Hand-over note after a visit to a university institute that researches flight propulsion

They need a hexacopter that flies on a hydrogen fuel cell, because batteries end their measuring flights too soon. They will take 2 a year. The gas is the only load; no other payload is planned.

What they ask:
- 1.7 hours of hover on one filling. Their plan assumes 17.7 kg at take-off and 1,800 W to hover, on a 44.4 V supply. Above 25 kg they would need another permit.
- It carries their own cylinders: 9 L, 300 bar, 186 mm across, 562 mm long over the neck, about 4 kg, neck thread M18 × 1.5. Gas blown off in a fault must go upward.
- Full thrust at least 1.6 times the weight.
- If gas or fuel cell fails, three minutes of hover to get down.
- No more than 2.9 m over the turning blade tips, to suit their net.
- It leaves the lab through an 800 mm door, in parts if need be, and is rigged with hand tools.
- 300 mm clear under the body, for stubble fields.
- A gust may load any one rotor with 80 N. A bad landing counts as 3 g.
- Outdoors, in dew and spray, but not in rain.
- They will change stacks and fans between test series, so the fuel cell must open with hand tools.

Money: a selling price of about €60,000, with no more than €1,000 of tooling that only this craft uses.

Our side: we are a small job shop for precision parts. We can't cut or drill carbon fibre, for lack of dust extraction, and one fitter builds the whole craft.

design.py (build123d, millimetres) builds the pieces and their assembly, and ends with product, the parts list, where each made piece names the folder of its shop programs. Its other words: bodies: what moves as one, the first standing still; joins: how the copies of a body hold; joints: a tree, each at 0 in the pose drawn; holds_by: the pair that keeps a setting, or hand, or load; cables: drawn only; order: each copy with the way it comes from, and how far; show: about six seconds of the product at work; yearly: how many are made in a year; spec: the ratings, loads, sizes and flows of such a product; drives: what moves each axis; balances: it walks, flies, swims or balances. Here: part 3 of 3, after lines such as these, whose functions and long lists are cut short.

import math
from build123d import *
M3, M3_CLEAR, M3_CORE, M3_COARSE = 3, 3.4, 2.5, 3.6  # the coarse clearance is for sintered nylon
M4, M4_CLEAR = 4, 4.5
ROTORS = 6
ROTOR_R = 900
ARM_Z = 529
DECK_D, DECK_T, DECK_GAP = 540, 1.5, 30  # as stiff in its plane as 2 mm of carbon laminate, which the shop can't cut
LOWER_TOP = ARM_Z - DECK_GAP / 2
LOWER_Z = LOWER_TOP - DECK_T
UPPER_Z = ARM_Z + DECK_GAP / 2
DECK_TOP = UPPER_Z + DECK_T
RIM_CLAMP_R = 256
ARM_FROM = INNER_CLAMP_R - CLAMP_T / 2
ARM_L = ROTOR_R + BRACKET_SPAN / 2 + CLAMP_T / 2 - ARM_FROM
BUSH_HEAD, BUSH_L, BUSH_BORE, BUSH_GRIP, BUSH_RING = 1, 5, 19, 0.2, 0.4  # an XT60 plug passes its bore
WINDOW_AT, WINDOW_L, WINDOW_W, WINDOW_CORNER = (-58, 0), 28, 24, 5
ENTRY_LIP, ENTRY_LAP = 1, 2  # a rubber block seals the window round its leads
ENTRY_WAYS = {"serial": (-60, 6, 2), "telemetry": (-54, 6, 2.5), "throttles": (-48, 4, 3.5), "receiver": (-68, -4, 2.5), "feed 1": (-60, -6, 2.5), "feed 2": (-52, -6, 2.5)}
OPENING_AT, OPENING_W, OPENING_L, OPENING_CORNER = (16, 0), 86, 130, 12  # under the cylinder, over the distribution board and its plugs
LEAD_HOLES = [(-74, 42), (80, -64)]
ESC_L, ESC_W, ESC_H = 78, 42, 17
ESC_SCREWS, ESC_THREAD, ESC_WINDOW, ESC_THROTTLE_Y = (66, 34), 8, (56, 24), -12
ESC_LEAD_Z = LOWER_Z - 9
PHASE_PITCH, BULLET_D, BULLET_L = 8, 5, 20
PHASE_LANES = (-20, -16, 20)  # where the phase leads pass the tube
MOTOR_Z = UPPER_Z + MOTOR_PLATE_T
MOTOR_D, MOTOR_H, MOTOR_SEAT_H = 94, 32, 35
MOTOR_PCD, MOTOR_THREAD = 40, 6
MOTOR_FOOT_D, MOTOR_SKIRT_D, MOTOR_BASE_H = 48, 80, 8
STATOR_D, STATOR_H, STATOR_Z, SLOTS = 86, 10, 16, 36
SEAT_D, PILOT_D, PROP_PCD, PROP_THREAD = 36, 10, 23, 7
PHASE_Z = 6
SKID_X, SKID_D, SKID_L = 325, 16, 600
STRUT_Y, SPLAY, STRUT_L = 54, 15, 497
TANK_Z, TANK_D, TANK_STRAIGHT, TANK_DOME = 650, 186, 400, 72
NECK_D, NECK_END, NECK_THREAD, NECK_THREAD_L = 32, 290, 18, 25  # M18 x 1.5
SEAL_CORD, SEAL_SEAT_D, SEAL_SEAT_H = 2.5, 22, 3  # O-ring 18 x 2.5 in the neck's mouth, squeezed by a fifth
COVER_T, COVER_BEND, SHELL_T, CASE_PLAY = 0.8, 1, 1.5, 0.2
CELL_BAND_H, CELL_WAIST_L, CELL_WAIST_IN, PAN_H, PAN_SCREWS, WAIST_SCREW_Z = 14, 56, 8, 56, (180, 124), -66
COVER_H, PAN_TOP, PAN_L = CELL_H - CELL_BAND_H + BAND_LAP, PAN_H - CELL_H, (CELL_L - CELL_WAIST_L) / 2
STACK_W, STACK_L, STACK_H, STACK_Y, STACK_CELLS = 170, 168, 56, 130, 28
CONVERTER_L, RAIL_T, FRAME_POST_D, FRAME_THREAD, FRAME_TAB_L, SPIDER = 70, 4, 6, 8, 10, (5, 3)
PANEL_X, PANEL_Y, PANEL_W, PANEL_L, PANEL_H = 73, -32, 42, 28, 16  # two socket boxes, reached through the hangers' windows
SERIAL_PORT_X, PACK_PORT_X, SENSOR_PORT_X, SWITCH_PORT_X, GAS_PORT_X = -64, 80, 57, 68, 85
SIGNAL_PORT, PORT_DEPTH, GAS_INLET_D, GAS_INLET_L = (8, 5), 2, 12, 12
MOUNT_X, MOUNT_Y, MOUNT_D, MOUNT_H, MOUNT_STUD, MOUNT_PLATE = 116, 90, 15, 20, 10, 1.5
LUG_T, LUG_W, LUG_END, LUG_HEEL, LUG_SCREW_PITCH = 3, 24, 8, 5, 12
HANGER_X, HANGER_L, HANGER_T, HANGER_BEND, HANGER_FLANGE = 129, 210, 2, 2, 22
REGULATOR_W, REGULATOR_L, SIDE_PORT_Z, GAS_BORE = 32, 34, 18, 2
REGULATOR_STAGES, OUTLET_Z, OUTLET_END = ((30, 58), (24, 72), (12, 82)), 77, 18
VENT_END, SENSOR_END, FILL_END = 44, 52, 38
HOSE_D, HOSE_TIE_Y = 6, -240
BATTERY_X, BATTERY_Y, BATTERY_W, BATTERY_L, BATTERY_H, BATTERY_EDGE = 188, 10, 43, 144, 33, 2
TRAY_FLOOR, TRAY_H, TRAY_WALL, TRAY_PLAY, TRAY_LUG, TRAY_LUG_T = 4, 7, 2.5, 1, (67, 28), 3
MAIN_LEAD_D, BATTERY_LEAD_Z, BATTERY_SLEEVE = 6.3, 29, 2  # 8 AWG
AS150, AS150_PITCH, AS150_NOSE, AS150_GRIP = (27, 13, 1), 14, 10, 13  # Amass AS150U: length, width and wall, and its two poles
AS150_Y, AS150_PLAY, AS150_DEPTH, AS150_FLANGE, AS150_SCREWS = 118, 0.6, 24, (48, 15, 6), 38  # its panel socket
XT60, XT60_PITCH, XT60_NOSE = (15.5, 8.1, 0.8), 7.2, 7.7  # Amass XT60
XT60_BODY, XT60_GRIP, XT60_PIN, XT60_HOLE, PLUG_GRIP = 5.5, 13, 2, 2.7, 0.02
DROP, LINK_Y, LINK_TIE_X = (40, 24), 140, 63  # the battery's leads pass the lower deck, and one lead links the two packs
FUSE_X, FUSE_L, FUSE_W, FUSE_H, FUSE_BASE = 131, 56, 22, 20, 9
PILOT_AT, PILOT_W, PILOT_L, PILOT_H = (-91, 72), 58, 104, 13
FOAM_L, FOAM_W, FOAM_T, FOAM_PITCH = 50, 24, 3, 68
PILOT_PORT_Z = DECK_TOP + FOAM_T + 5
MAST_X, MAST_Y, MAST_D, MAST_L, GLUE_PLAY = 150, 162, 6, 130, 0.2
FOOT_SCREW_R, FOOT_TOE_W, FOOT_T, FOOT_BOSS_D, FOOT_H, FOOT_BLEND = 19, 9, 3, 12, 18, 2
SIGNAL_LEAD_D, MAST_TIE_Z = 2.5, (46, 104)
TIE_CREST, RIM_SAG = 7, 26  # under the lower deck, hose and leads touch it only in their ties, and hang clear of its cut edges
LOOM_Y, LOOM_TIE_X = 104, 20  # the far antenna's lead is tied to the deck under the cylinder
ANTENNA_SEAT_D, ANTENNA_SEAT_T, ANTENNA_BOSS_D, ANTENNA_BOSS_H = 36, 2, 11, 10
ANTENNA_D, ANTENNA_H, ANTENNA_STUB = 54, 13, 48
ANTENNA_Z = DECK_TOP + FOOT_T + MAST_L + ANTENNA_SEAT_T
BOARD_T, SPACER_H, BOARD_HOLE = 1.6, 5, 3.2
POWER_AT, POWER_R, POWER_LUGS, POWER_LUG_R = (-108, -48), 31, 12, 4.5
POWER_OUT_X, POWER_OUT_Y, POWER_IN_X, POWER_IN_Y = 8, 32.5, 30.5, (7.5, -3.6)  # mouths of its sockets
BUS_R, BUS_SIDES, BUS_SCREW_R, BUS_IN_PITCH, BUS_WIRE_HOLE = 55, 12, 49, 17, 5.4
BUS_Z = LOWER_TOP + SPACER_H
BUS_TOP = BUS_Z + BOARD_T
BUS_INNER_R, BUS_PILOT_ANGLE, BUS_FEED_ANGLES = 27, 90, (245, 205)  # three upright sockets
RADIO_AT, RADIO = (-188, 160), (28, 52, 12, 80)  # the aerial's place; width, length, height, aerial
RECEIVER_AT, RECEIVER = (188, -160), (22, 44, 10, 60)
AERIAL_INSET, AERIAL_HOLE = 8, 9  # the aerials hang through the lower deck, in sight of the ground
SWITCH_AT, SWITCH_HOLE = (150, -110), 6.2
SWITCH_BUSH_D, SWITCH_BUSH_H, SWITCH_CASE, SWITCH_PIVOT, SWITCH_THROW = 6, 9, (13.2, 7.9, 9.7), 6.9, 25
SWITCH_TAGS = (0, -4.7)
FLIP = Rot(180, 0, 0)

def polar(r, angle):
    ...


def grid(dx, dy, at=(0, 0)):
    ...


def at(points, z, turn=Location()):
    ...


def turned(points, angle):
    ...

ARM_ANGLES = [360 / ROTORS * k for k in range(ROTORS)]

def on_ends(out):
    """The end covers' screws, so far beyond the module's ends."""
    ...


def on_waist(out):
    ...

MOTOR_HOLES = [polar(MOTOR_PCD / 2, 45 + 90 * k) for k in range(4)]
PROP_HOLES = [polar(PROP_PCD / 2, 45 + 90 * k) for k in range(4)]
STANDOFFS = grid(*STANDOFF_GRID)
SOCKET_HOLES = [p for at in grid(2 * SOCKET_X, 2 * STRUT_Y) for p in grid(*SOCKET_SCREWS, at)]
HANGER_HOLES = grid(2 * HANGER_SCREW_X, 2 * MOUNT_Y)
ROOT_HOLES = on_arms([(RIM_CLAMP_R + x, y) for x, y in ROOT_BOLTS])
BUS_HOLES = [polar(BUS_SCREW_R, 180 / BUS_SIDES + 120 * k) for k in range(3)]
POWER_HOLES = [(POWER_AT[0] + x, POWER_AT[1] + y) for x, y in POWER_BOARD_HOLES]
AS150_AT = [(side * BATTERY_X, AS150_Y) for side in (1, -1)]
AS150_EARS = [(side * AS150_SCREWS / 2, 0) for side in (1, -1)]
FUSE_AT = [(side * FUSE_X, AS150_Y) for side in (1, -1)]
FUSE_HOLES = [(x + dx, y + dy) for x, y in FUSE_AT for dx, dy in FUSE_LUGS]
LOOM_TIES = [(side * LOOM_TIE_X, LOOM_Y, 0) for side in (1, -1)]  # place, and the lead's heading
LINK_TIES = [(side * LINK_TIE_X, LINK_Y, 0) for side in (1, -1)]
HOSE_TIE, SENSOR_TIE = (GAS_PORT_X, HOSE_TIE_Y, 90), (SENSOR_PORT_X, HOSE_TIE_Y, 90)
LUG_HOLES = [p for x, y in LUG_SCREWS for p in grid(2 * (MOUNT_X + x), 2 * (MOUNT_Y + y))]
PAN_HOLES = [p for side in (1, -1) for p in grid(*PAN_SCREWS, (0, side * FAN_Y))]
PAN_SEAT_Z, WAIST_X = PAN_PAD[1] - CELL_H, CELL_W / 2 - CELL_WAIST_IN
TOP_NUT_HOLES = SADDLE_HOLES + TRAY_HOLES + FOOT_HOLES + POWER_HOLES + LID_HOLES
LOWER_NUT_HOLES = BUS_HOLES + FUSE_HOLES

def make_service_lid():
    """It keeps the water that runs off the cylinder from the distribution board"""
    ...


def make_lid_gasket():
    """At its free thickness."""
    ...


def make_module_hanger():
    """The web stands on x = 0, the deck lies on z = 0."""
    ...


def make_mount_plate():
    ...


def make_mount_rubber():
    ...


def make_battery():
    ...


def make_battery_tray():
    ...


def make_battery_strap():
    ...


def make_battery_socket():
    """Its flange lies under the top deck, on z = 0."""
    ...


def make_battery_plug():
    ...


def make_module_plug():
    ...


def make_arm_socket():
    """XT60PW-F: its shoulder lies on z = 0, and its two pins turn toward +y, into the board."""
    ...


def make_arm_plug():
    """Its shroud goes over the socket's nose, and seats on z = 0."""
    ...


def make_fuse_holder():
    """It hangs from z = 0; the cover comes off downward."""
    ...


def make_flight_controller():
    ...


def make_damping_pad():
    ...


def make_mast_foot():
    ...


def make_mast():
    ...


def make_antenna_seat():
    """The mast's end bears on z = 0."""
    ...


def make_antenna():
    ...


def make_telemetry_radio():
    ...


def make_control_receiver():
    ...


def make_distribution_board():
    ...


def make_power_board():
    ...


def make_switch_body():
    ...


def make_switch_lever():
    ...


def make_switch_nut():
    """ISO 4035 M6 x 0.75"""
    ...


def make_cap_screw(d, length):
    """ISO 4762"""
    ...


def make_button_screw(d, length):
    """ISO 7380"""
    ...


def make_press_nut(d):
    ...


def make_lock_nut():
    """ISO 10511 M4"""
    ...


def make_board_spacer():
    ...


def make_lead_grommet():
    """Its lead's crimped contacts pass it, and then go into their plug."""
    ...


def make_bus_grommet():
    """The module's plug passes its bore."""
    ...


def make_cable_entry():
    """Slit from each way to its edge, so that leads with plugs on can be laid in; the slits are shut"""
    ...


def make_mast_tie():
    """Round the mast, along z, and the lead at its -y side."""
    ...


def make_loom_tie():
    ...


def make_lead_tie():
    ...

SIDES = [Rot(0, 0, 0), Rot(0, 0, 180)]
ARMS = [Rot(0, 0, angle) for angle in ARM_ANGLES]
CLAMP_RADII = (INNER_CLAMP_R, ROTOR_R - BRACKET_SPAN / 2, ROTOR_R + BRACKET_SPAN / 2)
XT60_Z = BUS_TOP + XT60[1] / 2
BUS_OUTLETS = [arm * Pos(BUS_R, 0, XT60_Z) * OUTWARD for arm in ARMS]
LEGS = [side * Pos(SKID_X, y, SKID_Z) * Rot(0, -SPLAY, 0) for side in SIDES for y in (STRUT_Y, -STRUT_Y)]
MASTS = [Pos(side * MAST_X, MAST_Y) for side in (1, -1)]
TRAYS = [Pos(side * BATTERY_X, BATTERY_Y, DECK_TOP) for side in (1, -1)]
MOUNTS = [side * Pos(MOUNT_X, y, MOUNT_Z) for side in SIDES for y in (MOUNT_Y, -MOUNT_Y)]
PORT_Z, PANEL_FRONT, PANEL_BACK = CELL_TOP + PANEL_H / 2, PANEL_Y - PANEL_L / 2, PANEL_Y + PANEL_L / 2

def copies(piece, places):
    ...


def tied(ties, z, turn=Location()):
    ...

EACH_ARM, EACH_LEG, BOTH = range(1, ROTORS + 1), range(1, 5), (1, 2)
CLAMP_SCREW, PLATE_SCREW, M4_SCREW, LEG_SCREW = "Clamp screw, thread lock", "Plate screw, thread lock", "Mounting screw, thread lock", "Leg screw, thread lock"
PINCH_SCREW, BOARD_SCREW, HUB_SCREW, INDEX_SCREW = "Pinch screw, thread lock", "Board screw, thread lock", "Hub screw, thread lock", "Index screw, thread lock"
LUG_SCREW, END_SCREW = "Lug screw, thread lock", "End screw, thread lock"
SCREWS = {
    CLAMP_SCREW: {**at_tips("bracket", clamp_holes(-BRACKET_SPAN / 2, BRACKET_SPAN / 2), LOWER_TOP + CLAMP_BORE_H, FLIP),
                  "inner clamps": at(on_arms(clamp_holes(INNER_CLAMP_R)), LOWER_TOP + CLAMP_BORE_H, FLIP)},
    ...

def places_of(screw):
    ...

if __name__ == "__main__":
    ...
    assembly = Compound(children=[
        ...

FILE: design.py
        Location((-PANEL_X, PANEL_FRONT, PORT_Z), (90, 0, 0)) * make_module_plug(),  # Module plug-1
        *copies(make_module_hanger(), [side * Pos(HANGER_X, 0, LOWER_Z) for side in SIDES]),  # Module hanger
        *copies(make_mount_plate(), MOUNTS + [mount * Pos(0, 0, MOUNT_H) * FLIP for mount in MOUNTS]),  # Mount plate
        *copies(make_mount_rubber(), MOUNTS),  # Mount rubber
        *copies(make_lock_nut(), [mount * Pos(0, 0, -HANGER_T) * FLIP for mount in MOUNTS] + [mount * Pos(0, 0, MOUNT_H + LUG_T) for mount in MOUNTS]),  # Lock nut
        *copies(make_battery_tray(), TRAYS),  # Battery tray
        *copies(make_battery(), [tray * Pos(0, 0, TRAY_FLOOR) for tray in TRAYS]),  # Battery
        *copies(make_battery_strap(), TRAYS),  # Battery strap
        *copies(make_battery_socket(), at(AS150_AT, UPPER_Z)),  # Battery socket
        *copies(make_battery_plug(), at(AS150_AT, DECK_TOP)),  # Battery plug
        *copies(make_fuse_holder(), at(FUSE_AT, LOWER_Z)),  # Fuse holder
        Pos(*PILOT_AT, DECK_TOP + FOAM_T) * make_flight_controller(),  # Flight controller-1
        *copies(make_damping_pad(), [Pos(PILOT_AT[0], PILOT_AT[1] + side * FOAM_PITCH / 2, DECK_TOP) for side in (1, -1)]),  # Damping pad
        *copies(make_mast_foot(), [mast * Pos(0, 0, DECK_TOP) for mast in MASTS]),  # Mast foot
        *copies(make_mast(), [mast * Pos(0, 0, DECK_TOP + FOOT_T) for mast in MASTS]),  # Mast
        *copies(make_antenna_seat(), [mast * Pos(0, 0, ANTENNA_Z - ANTENNA_SEAT_T) for mast in MASTS]),  # Antenna seat
        *copies(make_antenna(), [mast * Pos(0, 0, ANTENNA_Z) for mast in MASTS]),  # GNSS antenna
        Pos(*RADIO_AT, LOWER_TOP) * make_telemetry_radio(),  # Telemetry radio-1
        Pos(*RECEIVER_AT, LOWER_TOP) * Rot(0, 0, 180) * make_control_receiver(),  # Control receiver-1
        Pos(*SWITCH_AT, UPPER_Z) * make_switch_body(),  # Main switch-1
        Pos(*SWITCH_AT, UPPER_Z) * make_switch_lever(),  # Main switch lever-1
        Pos(*SWITCH_AT, DECK_TOP) * make_switch_nut(),  # Switch nut-1
        Pos(0, 0, BUS_Z) * make_distribution_board(),  # Distribution board-1
        *copies(make_arm_socket(), BUS_OUTLETS),  # Arm socket
        *copies(make_arm_plug(), BUS_OUTLETS),  # Arm plug
        Pos(*OPENING_AT, DECK_TOP) * make_service_lid(),  # Service lid-1
        Pos(*OPENING_AT, DECK_TOP) * make_lid_gasket(),  # Lid gasket-1
        Pos(*POWER_AT, DECK_TOP + SPACER_H) * make_power_board(),  # Power board-1
        *copies(make_board_spacer(), at(BUS_HOLES, LOWER_TOP) + at(POWER_HOLES, DECK_TOP)),  # Board spacer
        *copies(make_lead_grommet(), at(LEAD_HOLES, LOWER_TOP)),  # Lead grommet
        Pos(0, 0, LOWER_TOP) * make_bus_grommet(),  # Bus grommet-1
        Pos(*WINDOW_AT, UPPER_Z) * make_cable_entry(),  # Cable entry-1
        *copies(make_mast_tie(), [mast * Pos(0, 0, DECK_TOP + z) for z in MAST_TIE_Z for mast in MASTS]),  # Mast tie
        *copies(make_loom_tie(), tied(LOOM_TIES, DECK_TOP) + tied([SENSOR_TIE], LOWER_Z, FLIP)),  # Loom tie
        *copies(make_lead_tie(), tied([*LINK_TIES, HOSE_TIE], LOWER_Z, FLIP)),  # Lead tie
        *copies(make_press_nut(M3), at(BUS_HOLES, LOWER_Z, FLIP) + at(FUSE_HOLES, LOWER_TOP) + at(TOP_NUT_HOLES, UPPER_Z, FLIP)),  # Press nut M3
        *copies(make_press_nut(M4), at(HANGER_HOLES, LOWER_TOP)),  # Press nut M4
        *copies(make_cap_screw(M3, 20), places_of(CLAMP_SCREW)),  # Clamp screw, thread lock
        *copies(make_button_screw(M3, 8), places_of(PLATE_SCREW)),  # Plate screw, thread lock
        *copies(make_button_screw(M4, 8), places_of(M4_SCREW)),  # Mounting screw, thread lock
        *copies(make_cap_screw(M4, 16), places_of(LEG_SCREW)),  # Leg screw, thread lock
        *copies(make_cap_screw(M3, 10), places_of(PINCH_SCREW)),  # Pinch screw, thread lock
        *copies(make_cap_screw(M3, 12), places_of(BOARD_SCREW)),  # Board screw, thread lock
        *copies(make_cap_screw(M3, 10), places_of(HUB_SCREW)),  # Hub screw, thread lock
        *copies(make_cap_screw(M3, 12), places_of(INDEX_SCREW)),  # Index screw, thread lock
        *copies(make_button_screw(M3, 10), places_of(LUG_SCREW)),  # Lug screw, thread lock
        *copies(make_cap_screw(M3, 20), places_of(END_SCREW)),  # End screw, thread lock
    ])


# ======== Product


def names(piece, *numbers):
    return [f"{piece}-{n}" for group in numbers for n in ([group] if isinstance(group, int) else group)]


def screws(screw, *holding):
    held = [what for what, places in SCREWS[screw].items() for _ in places]
    return names(screw, [n for n, what in enumerate(held, 1) if what in holding])


def span(first, count):
    return range(first, first + count)


def put(pieces, way, travel=40, **more):
    return {"put": pieces, "from": [round(v, 5) for v in way], "travel": travel, **more}


def way(place, direction):
    return list((place * Pos(*direction)).position - place.position)


def tapped(points, d, top, bottom):
    return [{"male": False, "d": d, "pitch": {3: 0.5, 4: 0.7}[d], "from": [x, y, top], "to": [x, y, bottom]} for x, y in points]


def tapped_at(places, depth):
    """M3, from each place inward."""
    return [{"male": False, "d": M3, "pitch": 0.5, "from": list(place.position), "to": list((place * Pos(0, 0, -depth)).position)} for place in places]


def made(folder, material, finish):
    return {"folder": folder, "material": material, "finish": finish}


def bought(name, material, finish, grams, **more):
    return {"bought": name, "material": material, "finish": finish, "grams": grams, **more}


def lead(d, colour, *corners, skin="rubber"):
    """A cable along straight runs, with an arc of a little over three diameters at each corner."""
    corners, radius = [Vector(c) for c in corners], 3.2 * d
    runs = [(b - a).normalized() for a, b in zip(corners, corners[1:])]
    through = [(corners[0], runs[0])]
    for corner, before, after in zip(corners[1:], runs, runs[1:]):
        back = radius * math.tan(math.radians(before.get_angle(after)) / 2)
        through += [(corner - before * back, before), (corner + after * back, after)]
    through.append((corners[-1], runs[-1]))
    through = [p for p, q in zip(through, through[1:]) if (p[0] - q[0]).length > 1] + through[-1:]
    return {"d": d, "finish": f"{colour} {skin}", "through": [["frame", [round(v, 2) for v in p], [round(v, 4) for v in t]] for p, t in through]}


def arm_leads(angle):
    """Supply pair and throttle lead from the distribution board, out of the tube's far end and back to the controller; the three phases on to the motor."""
    plug, mouth, esc, out = BUS_R + XT60_NOSE + XT60_GRIP - 1, ARM_FROM + ARM_L + BUSH_HEAD, ROTOR_R + ESC_L / 2, []
    for side, colour in ((1, "red"), (-1, "black")):
        way = [(plug, XT60_Z), (RIM_CLAMP_R, XT60_Z), (ROTOR_R, ARM_Z), (mouth + 12, ARM_Z), (mouth + 12, ESC_LEAD_Z), (esc + XT60_GRIP - 1, ESC_LEAD_Z)]
        out.append(lead(3.6, colour, *turned([(r, side * XT60_PITCH / 2, z) for r, z in way], angle)))
    socket, z = turned([(BUS_R + run, 0, BUS_TOP + 2) for run in (-1, 12)], -360 / BUS_SIDES), ARM_Z + 5
    out.append(lead(2, "black", *turned([*socket, (ARM_FROM - 12, 0, z), (mouth + 20, 0, z), (mouth + 20, ESC_THROTTLE_Y, ESC_LEAD_Z), (esc - 2 * PORT_DEPTH, ESC_THROTTLE_Y, ESC_LEAD_Z)], angle)))
    bullet, top = ROTOR_R - ESC_L / 2 - BULLET_L, MOTOR_Z + PHASE_Z
    for y, lane in zip((-PHASE_PITCH, 0, PHASE_PITCH), PHASE_LANES):
        x, aside = bullet - 10, abs(lane - y)
        out.append(lead(3, "black", *turned([(bullet, y, ESC_LEAD_Z), (x, y, ESC_LEAD_Z), (x, lane, ESC_LEAD_Z + aside), (x, lane, top - aside), (x, y, top), (ROTOR_R - MOTOR_SKIRT_D / 2, y, top)], angle)))
    return out

def battery_leads(side):
    """From the pack to its plug; from the socket's inner pole through the fuse to the distribution board; the pack's data to the module."""
    x, end, z, under = side * BATTERY_X, BATTERY_Y + BATTERY_L / 2, DECK_TOP + TRAY_FLOOR + BATTERY_LEAD_Z, UPPER_Z - AS150_DEPTH
    out = [lead(d, colour, (x + k * AS150_PITCH / 2, end + abs(k) * BATTERY_SLEEVE / 2, z), (x + k * AS150_PITCH / 2, AS150_Y, z), (x + k * AS150_PITCH / 2, AS150_Y, DECK_TOP + AS150_GRIP - 1))
           for k, d, colour in ((-1, MAIN_LEAD_D, "red"), (0, 2, "black"), (1, MAIN_LEAD_D, "black"))]
    colour, pole, level, inlet = "red" if side > 0 else "black", x - side * AS150_PITCH / 2, LOWER_Z - 0.7 * FUSE_H, (side * BUS_IN_PITCH / 2, BUS_IN_PITCH / 2)
    return out + [lead(MAIN_LEAD_D, colour, (pole, AS150_Y, under), (pole, AS150_Y, level), (side * (FUSE_X + FUSE_L / 2), AS150_Y, level)),
                  lead(MAIN_LEAD_D, colour, (side * (FUSE_X - FUSE_L / 2), AS150_Y, level), (side * 60, AS150_Y, level), (inlet[0], 60, MAIN_Z), (*inlet, MAIN_Z), (*inlet, BUS_Z)),
                  lead(2, "black", (x, AS150_Y, under), (x, AS150_Y, level), (side * 160, 60, PORT_Z), (side * PACK_PORT_X, 30, PORT_Z), (side * PACK_PORT_X, PANEL_BACK - PORT_DEPTH, PORT_Z))]


def series_link():
    """Between the outer poles of the two sockets, under the fuses and through two ties; between these it hangs below the vent."""
    pole, low, high = BATTERY_X + AS150_PITCH / 2, MAIN_Z - 2, LOWER_Z - MAIN_LEAD_D / 2
    half = [(pole, AS150_Y, UPPER_Z - AS150_DEPTH), (pole, AS150_Y, low), (150, LINK_Y, low), (105, LINK_Y, low), (LINK_TIE_X + TIE_CREST, LINK_Y, high), (LINK_TIE_X - TIE_CREST, LINK_Y, high)]
    return lead(MAIN_LEAD_D, "black", *half, (0, LINK_Y, low), *[(-x, y, z) for x, y, z in reversed(half)])


def output_lead(side, colour, turn_y):
    """Soldered into the distribution board on the bench, with a loop of slack before its plug."""
    inlet, pole = (side * BUS_IN_PITCH / 2, -BUS_IN_PITCH / 2), -PANEL_X - side * AS150_PITCH / 2
    return lead(MAIN_LEAD_D, colour, (*inlet, BUS_Z), (*inlet, MAIN_Z), (inlet[0], turn_y, MAIN_Z), (pole, turn_y, PORT_Z), (pole, PANEL_FRONT - AS150_GRIP + 1, PORT_Z))


def antenna_lead(side, *onward):
    x, z, turn, beside = side * MAST_X, ANTENNA_Z + ANTENNA_H / 2 - 1, MAST_Y - ANTENNA_STUB - 8, MAST_Y - (MAST_D + SIGNAL_LEAD_D) / 2
    return lead(SIGNAL_LEAD_D, "black", (x, MAST_Y - ANTENNA_STUB, z), (x, turn, z), (x, turn, z - 17), (x, beside, z - 20), (x, beside, DECK_TOP + 32), *onward)


def through_entry(name, below, above):
    """From between the decks, straight up through its way in the cable entry, and on."""
    x, y, d = ENTRY_WAYS[name]
    return lead(d, "black", *below, (x, y, UPPER_Z - ENTRY_LIP - 3.8 * d), (x, y, DECK_TOP + ENTRY_LIP + 3.2 * d), *above)


def into_pilot(lane, port):
    """To a socket in the flight controller's side."""
    return [(lane, PILOT_AT[1] + port, PILOT_PORT_Z), (PILOT_SIDE, PILOT_AT[1] + port, PILOT_PORT_Z)]


def feed_lead(n, *by):
    """From its fuse and socket on the distribution board to one inlet of the power board."""
    socket, y = polar(BUS_INNER_R, BUS_FEED_ANGLES[n - 1]), POWER_AT[1] + POWER_IN_Y[n - 1]
    return through_entry(f"feed {n}", [(*socket, BUS_TOP + 6), (*socket, ARM_Z + 10), *by], [(ENTRY_WAYS[f"feed {n}"][0], y, POWER_TOP + 3), (POWER_AT[0] + POWER_IN_X - 1, y, POWER_TOP + 3)])


def from_regulator(d, out, down, x, end, **skin):
    """Down from the regulator, in a loop below the deck's rim, through a tie, and into the front of a socket box on top of the module."""
    y, z = -NECK_END - out, LOWER_Z - d / 2
    return lead(d, "black", (0, y, TANK_Z - down), (0, y, TANK_Z - down - 24), (x, -NECK_END, z - RIM_SAG), (x, HOSE_TIE_Y - TIE_CREST, z), (x, HOSE_TIE_Y + TIE_CREST, z),
                (x, -150, PORT_Z), (x, end, PORT_Z), **skin)


PILOT_SIDE, PILOT_FRONT, PILOT_BACK = PILOT_AT[0] + PILOT_W / 2 - 1.5, PILOT_AT[1] - PILOT_L / 2 + 1.5, PILOT_AT[1] + PILOT_L / 2 - 1.5
POWER_TOP, LOOM_Z, MAIN_Z, BAY_Z = DECK_TOP + SPACER_H + BOARD_T, DECK_TOP + SIGNAL_LEAD_D / 2, LOWER_Z - 26, ARM_Z + 6
RADIO_END, RECEIVER_END = RADIO_AT[0] + RADIO[1] - AERIAL_INSET, RECEIVER_AT[0] - RECEIVER[1] + AERIAL_INSET

# Rails
#   Bus, 44.4 V (50.4 V at most), 114 A at peak, on the distribution board. Two sources feed it side by side, each by an 8 AWG pair and AS150U plugs (140 A at peak):
#     the module, 54 A at most, which also keeps the packs charged;
#     two 6S packs in series, each with a 125 A fuse. They take up the rotors' braking, and without the module they alone give full thrust, or four minutes of hover.
#   Avionics, 2 x 5 V, 2 A each: two converters on the power board, each with its own 2 A fuse, lead and latched plugs. One is enough.
# Loads
#   Motors 1 to 6: three phases each from its controller, which holds them to 24 A (2.2 N m) and so takes 19 A at peak,
#     by a 30 A fuse and a 2.5 mm2 pair with an XT60 at each end; its throttle comes by a twisted lead.
#   Flight controller: both 5 V rails; an eight-way lead to the distribution board (six throttles, bus voltage); a serial lead to the module, which reports the currents.
#   Antennas, telemetry radio, control receiver: 5 V and data by one lead each from the flight controller.
#   Fans, inlet and purge valves: inside the module, on its controller. It reads the regulator's pressure sensor, and each pack's cells and thermistor
#     by an isolated CAN lead through the signal pins of the pack's plug, and stops charging when a pack asks.
# Stops
#   The radio kills all throttles. The main switch starts and stops the module and its normally closed gas valve; either battery plug takes the packs off the bus;
#   the hand valve shuts off the gas at the cylinder's neck.
# The latched JST plugs on the thin leads' ends are left out
CABLES = [
    *[cable for angle in ARM_ANGLES for cable in arm_leads(angle)],
    *battery_leads(1), *battery_leads(-1), series_link(), output_lead(1, "red", -94), output_lead(-1, "black", -94 + AS150_PITCH),
    feed_lead(1, (-50, -24, BAY_Z)), feed_lead(2),
    *[lead(SIGNAL_LEAD_D, "black", (POWER_AT[0] + side * POWER_OUT_X, POWER_AT[1] + POWER_OUT_Y - 1, POWER_TOP + 3), (POWER_AT[0] + side * POWER_OUT_X, -7, POWER_TOP + 3),
           (PILOT_AT[0] - 8 + side * 8, 11, PILOT_PORT_Z), (PILOT_AT[0] - 8 + side * 8, PILOT_FRONT, PILOT_PORT_Z)) for side in (1, -1)],
    through_entry("throttles", [(*polar(BUS_INNER_R, BUS_PILOT_ANGLE), z) for z in (BUS_TOP + 4, ARM_Z + 11)], into_pilot(-47, -8)),
    through_entry("serial", [(SERIAL_PORT_X, PANEL_BACK - PORT_DEPTH, PORT_Z), (SERIAL_PORT_X, 0, PORT_Z), (*LEAD_HOLES[0], PORT_Z), (*LEAD_HOLES[0], BAY_Z)], into_pilot(-54, -40)),
    through_entry("telemetry", [(RADIO_END + run, RADIO_AT[1], LOWER_TOP + RADIO[2] / 2) for run in (0, 18)] + [(-118, 90, BAY_Z), (-58, 56, BAY_Z)], into_pilot(-51, -24)),
    through_entry("receiver", [(RECEIVER_END - run, RECEIVER_AT[1], LOWER_TOP + RECEIVER[2] / 2) for run in (0, 24)] + [(112, -88, BAY_Z), (75, -50, BAY_Z), (-68, -50, BAY_Z)],
                  [(PILOT_AT[0] + 16, y, PILOT_PORT_Z) for y in (PILOT_FRONT - 8, PILOT_FRONT)]),
    antenna_lead(-1, (-MAST_X + 20, PILOT_BACK + 20, PILOT_PORT_Z), (PILOT_AT[0] - 16, PILOT_BACK + 20, PILOT_PORT_Z), (PILOT_AT[0] - 16, PILOT_BACK, PILOT_PORT_Z)),
    antenna_lead(1, (MAST_X - 14, 128, DECK_TOP + 16), (80, 122, DECK_TOP + 16), (LOOM_TIE_X + 6, LOOM_Y, LOOM_Z), (-LOOM_TIE_X - 6, LOOM_Y, LOOM_Z), *into_pilot(-52, 40)),
    *[lead(1.2, "black", (SWITCH_AT[0] + x, SWITCH_AT[1], UPPER_Z - 13.5), (SWITCH_AT[0] + x, SWITCH_AT[1], ARM_Z - 7), (LEAD_HOLES[1][0] + k, LEAD_HOLES[1][1] + k, ARM_Z - 7),
           (LEAD_HOLES[1][0] + k, LEAD_HOLES[1][1] + k, LOWER_Z - 10), (SWITCH_PORT_X + k, LEAD_HOLES[1][1] - 10, PORT_Z + 8), (SWITCH_PORT_X + k, LEAD_HOLES[1][1], PORT_Z),
           (SWITCH_PORT_X + k, PANEL_FRONT + PORT_DEPTH, PORT_Z)) for x, k in zip(SWITCH_TAGS, (1, -1))],
    from_regulator(SIGNAL_LEAD_D, SIDE_PORT_Z, SENSOR_END, SENSOR_PORT_X, PANEL_FRONT + PORT_DEPTH),
    # Hydrogen leaves the regulator at 0.5 bar, by a 6 x 4 hose
    from_regulator(HOSE_D, OUTLET_Z, OUTLET_END, GAS_PORT_X, PANEL_FRONT - GAS_INLET_L, skin="plastic"),
]

UP, DOWN = (0, 0, 1), (0, 0, -1)
MOTOR = "brushless outrunner motor 8610, 100 KV, 36N42P, 12S, sensorless, two 6802 bearings"
ESC = "field-oriented speed controller 60 A, 12S, sensorless, phase current limit set to 24 A, with XT60 socket"
FUEL_CELL = "open-frame air-cooled PEM fuel cell 2400 W, 44.4 V, with two stacks, two fans, valves, current-limited converter and output switch"
CYLINDER = "hydrogen cylinder 9 L, 300 bar, 3175 Wh, type III, neck M18 x 1.5, with dome guards"
GAS_REGULATOR = "two-stage hydrogen cylinder regulator M18 x 1.5, 300 to 0.5 bar, with hand valve, fill coupling, burst disc in a vent stack, 2 bar outlet relief valve, and pressure sensor"
BUFFER = "silicone buffer mount 15 x 20 M4, two studs 10 mm"
SWITCH = "sealed miniature toggle switch with locking lever, on-off, 3 A, bush M6 x 0.75"
MAIN_PLUG = "anti-spark plug AS150U, 70 A, 140 A peak, four signal pins"
AL_6061, AL_7075, AL_5052 = "aluminium 6061-T6", "aluminium 7075-T6", "aluminium 5052-H32"
GREY, DARK, PALE, BEIGE, CASE, CARBON = "#505050 anodised", "#3a3a3a anodised", "#b4c8bc anodised", "#cfcab4 plastic", "#383838 plastic", "#505050 plastic"
BLUE_GREY = "#b4bccd plastic"


def motor_parts(n):
    return [f"{part}-{n}" for part in ("Motor base", "Motor stator", "Motor windings", "Motor magnet ring", "Motor bell")] + names("Motor bearing", n, n + ROTORS)


def propeller(n):
    return f"Propeller {'CCW' if n % 2 else 'CW'}-{(n + 1) // 2}"


def arm_steps(n):
    """The plates set the bracket's two clamps before these close on the tube. The finished arm slides in from the rim, over its leads, and comes out the same way."""
    clamps, outward = (n + ROTORS, n + 2 * ROTORS), way(ARMS[n - 1], (1, 0, 0))
    return [{"group": f"motor {n}", "steps": [put(names("Motor plate", n), UP), put(names("Clamp cap", clamps), DOWN), put(screws(PLATE_SCREW, f"motor plate {n}"), UP, 15),
                                              put(motor_parts(n), UP), put(screws(M4_SCREW, f"motor {n}"), DOWN, 15)]},
            {"group": f"arm {n}", "steps": [put(names("Controller plate", n), UP), put(names("Speed controller", n) + names("Phase terminal", span(3 * n - 2, 3)), DOWN),
                                            put(screws(PLATE_SCREW, f"controller {n}"), UP, 15),
                                            put(names("Clamp base", clamps), UP), put(names("Spring pin", n), UP, 10), put(screws(PLATE_SCREW, f"controller plate {n}"), DOWN, 15),
                                            put(names("Arm", n), UP), put([f"@motor {n}"], UP), put(screws(CLAMP_SCREW, f"bracket {n}"), DOWN, 30),
                                            put(names("Arm bush", n), [-v for v in outward], 10), put(names("Arm bush", n + ROTORS), outward, 10)]},
            put([f"@arm {n}"], outward, DECK_D / 2 - ARM_FROM + 10), put(screws(INDEX_SCREW, f"arm {n}"), way(ARMS[n - 1], (0, -1, 0)), 15),
            put(names("Controller plug", n), outward, 10)]


def leg_steps(side):
    """The tees slide on the skid while they are free; the pinch screws come last, when the sockets have set everything in line."""
    legs = (2 * side - 1, 2 * side)
    along, across, skid = way(LEGS[legs[0] - 1], DOWN), way(LEGS[legs[0] - 1], (1, 0, 0)), way(LEGS[legs[0] - 1], (0, 1, 0))
    back, upward = [-v for v in skid], [-v for v in along]
    return [{"group": f"leg {side}", "steps": [put(names("Skid", side), UP), put(names("Skid tee", legs[0]), skid, SKID_L / 2), put(names("Skid tee", legs[1]), back, SKID_L / 2),
                                               put(names("Strut", legs), upward)]},
            put([f"@leg {side}"], along),
            put(screws(PINCH_SCREW, *[f"socket {n}" for n in legs]), skid, 15), put(screws(PINCH_SCREW, *[f"branch {n}" for n in legs]), back, 15),
            put(screws(PINCH_SCREW, *[f"jaws {n}" for n in legs]), across, 15)]


ORDER = [
    put(["Lower deck-1"], UP),
    put(names("Press nut M3", span(1, len(BUS_HOLES))), DOWN, 10),
    put(names("Press nut M3", span(1 + len(BUS_HOLES), len(FUSE_HOLES))) + names("Press nut M4", EACH_LEG), UP, 10),
    put(names("Lead grommet", BOTH) + ["Bus grommet-1"], UP, 10),
    put(names("Standoff", span(1, len(STANDOFFS))), UP), put(screws(PLATE_SCREW, "standoffs"), DOWN, 15),
    put(names("Leg post", span(1, len(SOCKET_HOLES))), UP), put(names("Leg socket", EACH_LEG), DOWN), put(screws(LEG_SCREW, "sockets"), DOWN, 20),
    put(names("Fuse holder", BOTH), DOWN), put(screws(PLATE_SCREW, "fuse holders"), DOWN, 25),
    {"group": "distribution", "steps": [put(["Distribution board-1"], UP), put(names("Arm socket", EACH_ARM), UP, 10),
                                        *[put(names("Arm plug", n), way(arm, (1, 0, 0)), 10) for n, arm in zip(EACH_ARM, ARMS)]]},
    put(names("Board spacer", span(1, 3)), UP), put(["@distribution"], UP), put(screws(BOARD_SCREW, "distribution board"), UP, 15),
    put(["Telemetry radio-1", "Control receiver-1"], UP, RADIO[3] + 10),
    put(names("Clamp base", EACH_ARM) + names("Root clamp", EACH_ARM), UP), put(screws(PLATE_SCREW, "inner bases"), DOWN, 15),
    {"group": "top deck", "steps": [put(["Top deck-1"], UP), put(names("Press nut M3", span(1 + len(LOWER_NUT_HOLES), len(TOP_NUT_HOLES))), DOWN, 10), put(["Cable entry-1"], UP, 10),
                                    put(names("Clamp cap", EACH_ARM), DOWN), put(screws(PLATE_SCREW, "inner caps"), UP, 15),
                                    put(["Main switch-1", "Main switch lever-1"], DOWN, 25), put(["Switch nut-1"], UP, 25),
                                    put(names("Battery socket", BOTH), DOWN, 10), put(screws(PLATE_SCREW, "battery sockets"), UP, 15)]},
    put(["@top deck"], UP), put(names("Cylinder stop", BOTH), UP), put(screws(PLATE_SCREW, "top deck") + screws(M4_SCREW, "top deck"), UP, 15),
    *[step for n in EACH_ARM for step in arm_steps(n)],
    put(names("Root bolt", span(1, len(ROOT_HOLES))), UP, 45), put(names("Root nut", span(1, len(ROOT_HOLES))), DOWN, 10), put(screws(CLAMP_SCREW, "inner clamps"), DOWN, 30),
    *leg_steps(1), *leg_steps(2),
    put(names("Skid cap", 1, 3), (0, 1, 0)), put(names("Skid cap", 2, 4), (0, -1, 0)),
    put(names("Saddle", BOTH) + names("Mast foot", BOTH), UP), put(screws(PLATE_SCREW, "saddles", "mast feet"), UP, 25), put(names("Saddle pad", BOTH), UP),
    put(names("Battery tray", BOTH), UP), put(screws(PLATE_SCREW, "trays"), UP, 15),
    put(names("Board spacer", span(4, 4)), UP), put(["Power board-1"], UP), put(screws(BOARD_SCREW, "power board"), UP, 15),
    put(names("Damping pad", BOTH), UP), put(["Flight controller-1"], UP),
    {"group": "lid", "steps": [put(["Service lid-1"], UP), put(["Lid gasket-1"], DOWN, 10)]}, put(["@lid"], UP), put(screws(PLATE_SCREW, "lid"), UP, 15),
    put(names("Mast", BOTH), UP), put(names("Antenna seat", BOTH), UP), put(names("GNSS antenna", BOTH), UP),
    {"group": "module", "steps": [
        put(["Fuel cell frame-1", "Fuel cell converter-1", *names("Fuel cell stack", BOTH), *names("Fuel cell fan", BOTH)], UP),
        put(["Module cover-1"], UP, COVER_H + PANEL_H + 10), put(names("Module lug", EACH_LEG), UP, 10), put(screws(LUG_SCREW, "lugs"), UP, 15),
        put(names("Fan pan", BOTH), DOWN, PAN_H + 10), put(screws(PLATE_SCREW, "fan pans"), DOWN, 15), put(["Converter pan-1"], DOWN, PAN_H + 10),
        *[step for n, side in zip(BOTH, (1, -1)) for step in (put(screws(PLATE_SCREW, f"waist {n}"), (side, 0, 0), 15), put(names("End cover", n), (0, side, 0)),
                                                              put(screws(END_SCREW, f"end {n}"), (0, side, 0), 30))],
        put(names("Purge hood", BOTH), (1, 0, 0)),
        *[put(names("Mount rubber", n) + names("Mount plate", n, n + 4), DOWN, 12) for n in EACH_LEG],
        put(names("Lock nut", span(5, 4)), UP, 12), put(names("Module hanger", BOTH), DOWN, 12), put(names("Lock nut", EACH_LEG), DOWN, 12)]},
    {"put": ["@module"], "path": [[0, 0, -50], [0, 520, 0]]}, put(screws(M4_SCREW, "hangers"), DOWN, 15), put(["Module plug-1"], (0, -1, 0), 15),
    {"group": "cylinder", "steps": [put(["Cylinder wrap-1", "Cylinder liner-1", "Shoulder guard-1", "Foot guard-1"], UP), put(["Neck seal-1"], (0, -1, 0), 10),
                                    put(["Regulator-1", "Regulator knob-1"], (0, -1, 0), 30)]},
    put(["@cylinder"], UP, 160), {"put": names("Cylinder strap", BOTH), "in_place": "threaded"},
    {"put": names("Mast tie", span(1, 4)) + names("Loom tie", span(1, 3)) + names("Lead tie", span(1, 3)), "in_place": "tied"},
    put(names("Battery", BOTH), UP), {"put": names("Battery strap", BOTH), "in_place": "threaded"},
    put([propeller(n) for n in EACH_ARM], UP), put(screws(HUB_SCREW, *SCREWS[HUB_SCREW]), UP, 25),
    put(names("Battery plug", BOTH), UP, 15),
]


def rotors(turns):
    return {f"rotor {n}": 360 * turns * (1 if n % 2 else -1) for n in EACH_ARM}


product = {
    "name": "Hydrogen fuel cell hexacopter drone",
    "yearly": 2,
    "pieces": {
        "Lower deck": made("lower_deck", AL_6061, GREY),
        "Top deck": made("top_deck", AL_6061, GREY),
        "Clamp base": made("clamp_base", AL_6061, DARK),
        "Clamp cap": made("clamp_cap", AL_6061, DARK),
        "Root clamp": made("root_clamp", AL_6061, GREY),
        "Motor plate": made("motor_plate", AL_6061, "aluminium"),
        "Controller plate": made("controller_plate", AL_6061, "aluminium"),
        "Leg socket": made("leg_socket", AL_7075, PALE),
        "Skid tee": made("skid_tee", AL_7075, PALE),
        "Saddle": made("saddle", "PA12", BEIGE),
        "Saddle pad": made("saddle_pad", "rubber EPDM", "black rubber"),
        "Cylinder stop": made("cylinder_stop", AL_5052, DARK),
        "Module hanger": made("module_hanger", AL_5052, DARK),
        "Module lug": made("module_lug", AL_6061, DARK),
        "Module cover": made("module_cover", AL_5052, "#b4bccd anodised"),
        "Fan pan": made("fan_pan", "PA12", BLUE_GREY),
        "Converter pan": made("converter_pan", "PA12", BLUE_GREY),
        "End cover": made("end_cover", "PA12", BLUE_GREY),
        "Purge hood": made("purge_hood", "PA12", BLUE_GREY),
        "Battery tray": made("battery_tray", "PA12", BEIGE),
        "Damping pad": made("damping_pad", "foam", "black foam"),
        "Service lid": made("service_lid", "PA12", CARBON),
        "Lid gasket": made("lid_gasket", "foam", "black foam"),
        "Mast foot": made("mast_foot", AL_6061, DARK),
        "Antenna seat": made("antenna_seat", AL_6061, DARK),
        "Distribution board": made("distribution_board", "FR4", "green"),
        "Power board": made("power_board", "FR4", "black"),
        "Arm": bought(f"roll-wrapped carbon tube 25 x 23, ground, cut to {ARM_L:g} and cross-drilled", "carbon fibre", CARBON, 97),
        "Strut": bought(f"roll-wrapped carbon tube 25 x 23, ground, cut to {STRUT_L}", "carbon fibre", CARBON, 56),
        "Skid": bought(f"roll-wrapped carbon tube 16 x 14, ground, cut to {SKID_L}", "carbon fibre", CARBON, 43),
        "Mast": bought(f"carbon rod 6, cut to {MAST_L}", "carbon fibre", CASE, 5.7),
        "Motor base": bought(MOTOR, "aluminium 7075", DARK, 48, threads=tapped(MOTOR_HOLES, M4, 0, MOTOR_THREAD)),
        "Motor stator": bought(MOTOR, "electrical steel", "blackened steel", 112),
        "Motor windings": bought(MOTOR, "copper", "copper", 62),
        "Motor bearing": bought(MOTOR, "bearing steel", "steel", 7),
        "Motor magnet ring": bought(MOTOR, "steel and neodymium", "#454545 paint", 94),
        "Motor bell": bought(MOTOR, "aluminium 7075", "#787878 anodised", 50, threads=tapped(PROP_HOLES, M3, MOTOR_SEAT_H, MOTOR_SEAT_H - PROP_THREAD)),
        "Propeller CCW": bought("carbon propeller 30 x 10.5 inch, anticlockwise", "carbon fibre", "#3e3e3e plastic", 71),
        "Propeller CW": bought("carbon propeller 30 x 10.5 inch, clockwise", "carbon fibre", "#3e3e3e plastic", 71),
        "Speed controller": bought(ESC, "aluminium", "aluminium", 72, threads=tapped(grid(*ESC_SCREWS), M3, 0, -ESC_THREAD)),
        "Phase terminal": bought(ESC, "brass", "gold", 2),
        "Skid cap": bought("ribbed rubber end cap for 16 mm tube", "rubber EPDM", "#4c4542 rubber", 22),
        "Arm bush": bought("open ribbed push-in rubber bush for a 23 mm hole", "rubber EPDM", "#505050 rubber", 0.9),
        "Cylinder wrap": bought(CYLINDER, "carbon fibre", "#939393 paint", 2560),
        "Cylinder liner": bought(CYLINDER, "aluminium 6061", "aluminium", 1400,
                                 threads=[{"male": False, "d": NECK_THREAD, "pitch": 1.5, "from": [0, SEAL_SEAT_H - NECK_END, 0], "to": [0, 28 - NECK_END, 0]}]),
        "Shoulder guard": bought(CYLINDER, "polyurethane", "#c00a0a plastic", 50),
        "Foot guard": bought(CYLINDER, "polyurethane", "#939393 plastic", 50),
        "Neck seal": {"bought": "ORING 18x2.5", "material": "rubber EPDM", "finish": "black rubber"},
        "Cylinder strap": bought("hook-and-loop cinch strap 25 x 700, with ring", "fabric", "#939393 fabric", 16, flexible=True),
        "Regulator": bought(GAS_REGULATOR, "aluminium", "aluminium", 290,
                            threads=[{"male": True, "d": NECK_THREAD, "pitch": 1.5, "from": [0, 0, -SEAL_SEAT_H], "to": [0, 0, -NECK_THREAD_L]}]),
        "Regulator knob": bought(GAS_REGULATOR, "aluminium", DARK, 15),
        "Fuel cell frame": bought(FUEL_CELL, "aluminium", "aluminium", 350, threads=tapped_at(at(LUG_HOLES, -COVER_T) + at(PAN_HOLES, PAN_SEAT_Z, FLIP) + on_ends(0), FRAME_THREAD)
                                  + tapped_at(on_waist(-SHELL_T), WAIST_X - SHELL_T - STACK_W / 2)),
        "Fuel cell stack": bought(FUEL_CELL, "graphite", "#303030 plastic", 1520),
        "Fuel cell fan": bought(FUEL_CELL, "PBT", "black plastic", 200),
        "Fuel cell converter": bought(FUEL_CELL, "aluminium", "aluminium", 460),
        "Mount plate": bought(BUFFER, "zinc steel", "zinc steel", 2.9, threads=[{"male": True, "d": M4, "pitch": 0.7, "from": [0, 0, 0], "to": [0, 0, -MOUNT_STUD]}]),
        "Mount rubber": bought(BUFFER, "silicone, 30 shore a", "black rubber", 3.4, flexible=True),  # the module bounces at 14 Hz and rolls at 26; the rotors turn at 35 to 47
        "Battery": bought("smart lithium polymer battery 6S 22.2 V 3.3 Ah, 60C, with protection and balancing board, thermistor and CAN", "lithium polymer", "#585858 plastic", 455),
        "Battery strap": bought("hook-and-loop cinch strap 16 x 200", "fabric", "#585858 fabric", 4, flexible=True),
        "Battery plug": bought(MAIN_PLUG, "pa6", CASE, 13),
        "Module plug": bought(MAIN_PLUG, "pa6", CASE, 13),
        "Battery socket": bought("panel socket AS150U, 70 A, 140 A peak, two M3 inserts", "pa6", CASE, 18, threads=tapped(AS150_EARS, M3, 0, -AS150_FLANGE[2])),
        "Fuse holder": bought("bolt-down fuse 125 A 58 V in a covered holder", "pa6", "black plastic", 30),
        "Arm socket": bought("board socket XT60PW-F, 30 A, tinned brass pins", "pa6", "yellow plastic", 3.5),
        "Arm plug": bought("plug XT60H-M, 30 A", "pa6", "yellow plastic", 3.5),
        "Controller plug": bought("plug XT60H-F, 30 A", "pa6", CASE, 3.5),
        "Flight controller": bought("flight controller with inertial sensors and barometer, 2 x 5 V 3 W", "ASA", CASE, 75),
        "GNSS antenna": bought("GNSS receiver with compass, 5 V", "ASA", CASE, 33),
        "Telemetry radio": bought("telemetry radio 868 MHz, 5 V 1 W", "ASA", CASE, 25),
        "Control receiver": bought("radio control receiver 2.4 GHz, 5 V", "ASA", CASE, 14),
        "Main switch": bought(SWITCH, "brass", "nickel plated", 3, threads=[{"male": True, "d": SWITCH_BUSH_D, "pitch": 0.75, "from": [0, 0, 0.5], "to": [0, 0, SWITCH_BUSH_H]}]),
        "Switch nut": {"bought": "ISO4035 M6x0.75", "finish": "stainless steel"},
        "Main switch lever": bought(SWITCH, "brass", "chrome", 0.55),
        "Standoff": bought("aluminium round spacer M3 x 30, threaded, outside 6", "aluminium", DARK, 1.82, threads=tapped([(0, 0)], M3, 0, DECK_GAP)),
        "Leg post": bought("aluminium round spacer M4 x 30, threaded, outside 8", "aluminium", DARK, 3.24, threads=tapped([(0, 0)], M4, 0, DECK_GAP)),
        "Board spacer": bought("round spacer M3 x 5, bore 3.2, outside 6, nylon", "pa6", "black plastic", 0.115),
        "Lead grommet": bought("rubber grommet for an 8 mm hole, 8 x 5, 1.5 mm panel", "rubber", "black rubber", 0.5, flexible=True),
        "Bus grommet": bought("rubber grommet for a 40 mm hole, 40 x 32, 2 mm panel", "rubber", "black rubber", 6.93, flexible=True),
        "Cable entry": bought("split rubber cable entry for a 28 x 24 opening, 1.5 mm panel, six leads", "rubber EPDM", "#505050 rubber", 3.3, flexible=True),
        **{tie: bought("cable tie 2.5 x 100, nylon, 80 N", "pa66", "black plastic", 0.3, flexible=True) for tie in ("Mast tie", "Loom tie", "Lead tie")},
        "Spring pin": bought("slotted spring pin ISO 8752 3 x 6, stainless", "stainless spring steel 301", "stainless steel", 0.2, flexible=True),
        "Press nut M3": {"bought": "CLINCH M3", "finish": "stainless steel"},
        "Press nut M4": {"bought": "CLINCH M4", "finish": "stainless steel"},
        "Lock nut": {"bought": "ISO10511 M4", "finish": "stainless steel"},
        "Root nut": {"bought": "ISO10511 M4", "finish": "stainless steel"},
        "Root bolt": {"bought": "ISO7380 M4x40", "finish": "black stainless steel"},
        INDEX_SCREW: {"bought": "ISO4762 M3x12", "finish": "black stainless steel"},
        CLAMP_SCREW: {"bought": "ISO4762 M3x20", "finish": "black stainless steel"},
        PLATE_SCREW: {"bought": "ISO7380 M3x8", "finish": "black stainless steel"},
        M4_SCREW: {"bought": "ISO7380 M4x8", "finish": "black stainless steel"},
        LEG_SCREW: {"bought": "ISO4762 M4x16", "finish": "black stainless steel"},
        PINCH_SCREW: {"bought": "ISO4762 M3x10", "finish": "black stainless steel"},
        BOARD_SCREW: {"bought": "ISO4762 M3x12", "finish": "black stainless steel"},
        HUB_SCREW: {"bought": "ISO4762 M3x10", "finish": "black stainless steel"},
        LUG_SCREW: {"bought": "ISO7380 M3x10", "finish": "black stainless steel"},
        END_SCREW: {"bought": "ISO4762 M3x20", "finish": "black stainless steel"},
    },
    "bodies": {
        "frame": ["Lower deck-1"],
        **{f"rotor {n}": [f"Motor bell-{n}", f"Motor magnet ring-{n}", propeller(n), *screws(HUB_SCREW, f"hub {n}")] for n in EACH_ARM},
        "gas knob": ["Regulator knob-1"],
        "switch lever": ["Main switch lever-1"],
    },
    "joins": [
        *[[f"{half}-{n}", f"Arm-{(n - 1) % ROTORS + 1}", "clamp"] for n in span(1, len(CLAMP_RADII) * ROTORS) for half in ("Clamp base", "Clamp cap")],
        *[[f"Root clamp-{n}", f"Arm-{n}", "clamp"] for n in EACH_ARM],
        *[[f"Spring pin-{n}", f"Clamp base-{n + 2 * ROTORS}", "press"] for n in EACH_ARM],
        *[[f"Press nut M3-{n}", "Lower deck-1" if n <= len(LOWER_NUT_HOLES) else "Top deck-1", "press"] for n in span(1, len(LOWER_NUT_HOLES + TOP_NUT_HOLES))],
        *[[nut, "Lower deck-1", "press"] for nut in names("Press nut M4", EACH_LEG)],
        *[[f"{piece}-{n}", f"Strut-{n}", "clamp"] for n in EACH_LEG for piece in ("Leg socket", "Skid tee")],
        *[[f"Skid tee-{n}", f"Skid-{(n + 1) // 2}", "clamp"] for n in EACH_LEG],
        *[[f"Arm bush-{n + k}", f"Arm-{n}", "press"] for n in EACH_ARM for k in (0, ROTORS)],
        *[[f"Skid cap-{n}", f"Skid-{(n + 1) // 2}", "press"] for n in EACH_LEG],
        *[[f"Arm socket-{n}", "Distribution board-1", "solder"] for n in EACH_ARM],
        # A plug's sprung contacts hold it, and a hand pulls it
        *[[f"Battery plug-{n}", f"Battery socket-{n}", "press"] for n in BOTH], ["Module plug-1", "Fuel cell frame-1", "press"],
        *[[f"{plug}-{n}", f"{socket}-{n}", "press"] for n in EACH_ARM for plug, socket in (("Arm plug", "Arm socket"), ("Controller plug", "Speed controller"))],
        *[[f"{a}-{n}", f"{b}-{n}", "glue"] for n in BOTH for a, b in (("Saddle pad", "Saddle"), ("Mast", "Mast foot"), ("Antenna seat", "Mast"))],
        ["Shoulder guard-1", "Cylinder wrap-1", "glue"], ["Foot guard-1", "Cylinder wrap-1", "glue"], ["Lid gasket-1", "Service lid-1", "glue"],
        # Hoods, antennas, pads and radios stick on elastic double-sided tape, and peel off
        *[[hood, "Module cover-1", "glue"] for hood in names("Purge hood", BOTH)],
        *[[f"GNSS antenna-{n}", f"Antenna seat-{n}", "glue"] for n in BOTH],
        *[[f"Damping pad-{n}", other, "glue"] for n in BOTH for other in ("Top deck-1", "Flight controller-1")],
        ["Telemetry radio-1", "Lower deck-1", "glue"], ["Control receiver-1", "Lower deck-1", "glue"],
        *[[f"Mast tie-{n + k}", f"Mast-{n}", "tie"] for n in BOTH for k in (0, 2)],
        *[[tie, "Top deck-1", "tie"] for tie in names("Loom tie", BOTH)], *[[tie, "Lower deck-1", "tie"] for tie in names("Loom tie", 3) + names("Lead tie", span(1, 3))],
        # The straps are cinched and closed by hook and loop; the battery straps' rings and overlaps are left out
        *[[f"Cylinder strap-{n}", other, "tie"] for n in BOTH for other in ("Cylinder wrap-1", f"Saddle-{n}")],
        *[[f"Battery strap-{n}", f"{other}-{n}", "tie"] for n in BOTH for other in ("Battery", "Battery tray")],
    ],
    "joints": [
        *[{"name": f"rotor {n}", "type": "hinge", "on": "frame", "moves": f"rotor {n}", "at": [*polar(ROTOR_R, ARM_ANGLES[n - 1]), MOTOR_Z + STATOR_Z], "axis": UP} for n in EACH_ARM],
        {"name": "gas valve", "type": "hinge", "on": "frame", "moves": "gas knob", "at": [-REGULATOR_W / 2, -NECK_END - SIDE_PORT_Z, TANK_Z], "axis": [-1, 0, 0], "range": [0, 90],
         "holds_by": ["Regulator-1", "Regulator knob-1"]},  # shut at 0; the spindle's packing holds it
        {"name": "main switch", "type": "hinge", "on": "frame", "moves": "switch lever", "at": [*SWITCH_AT, UPPER_Z + SWITCH_PIVOT], "axis": [0, 1, 0], "range": [0, SWITCH_THROW],
         "holds_by": ["Main switch-1", "Main switch lever-1"]},  # off at 0; its own spring throws it past centre
    ],
    # Direct drives. With this propeller, hover takes 1.2 N m at 2,100 rpm; at the controllers' current limit it gives 60 N at 2,800 rpm, 1.8 times the weight in all.
    # The controllers cap the speed at 3,200 rpm, which only an unloaded rotor reaches.
    "drives": [{"joint": f"rotor {n}", "by": [f"Motor stator-{n}", f"Motor magnet ring-{n}"], "rated": 1.5, "peak": 2.2, "speed": 3200 * 6, "brake": False} for n in EACH_ARM],
    "balances": True,
    "cables": CABLES,
    "order": ORDER,
    "show": [{"move": {"gas valve": 90, "main switch": SWITCH_THROW}, "seconds": 0.7}, {"move": rotors(1), "seconds": 1.3, "steady": True}, {"move": rotors(9), "seconds": 4, "steady": True}],
    # With its decks in aluminium it weighs 19.5 kg, or 20.4 with leads and gas, and hovers on 2 kW, five sixths of the module's rating, for 1.6 hours
    "spec": {"grams": 17700, "volts": 44.4, "watts": 1800, "run_hours": 1.7, "use": "outdoor", "rpm": 2100,
             # From the regulator's stem, by the hand valve, both stages and the hose, to the module's inlet; the pressure is that behind the regulator
             "flows": [{"of": "hydrogen", "bar": 0.5, "in": [0, NECK_THREAD_L - NECK_END - GAS_BORE, TANK_Z], "out": [GAS_PORT_X, PANEL_FRONT - GAS_INLET_L / 2, PORT_Z],
                        "open": {"gas valve": 90}, "shut": {"gas valve": 0}, "bore": GAS_BORE}],
             # A rotor's thrust in a gust; a landing at 3 g, taken at the cylinder for the whole craft, and at the module for its mounts
             "loads": [{"on": "Motor base-1", "newtons": 80, "way": UP}, {"on": "Cylinder wrap-1", "newtons": 400, "way": DOWN}, {"on": "Fuel cell frame-1", "newtons": 150, "way": DOWN}]},
}
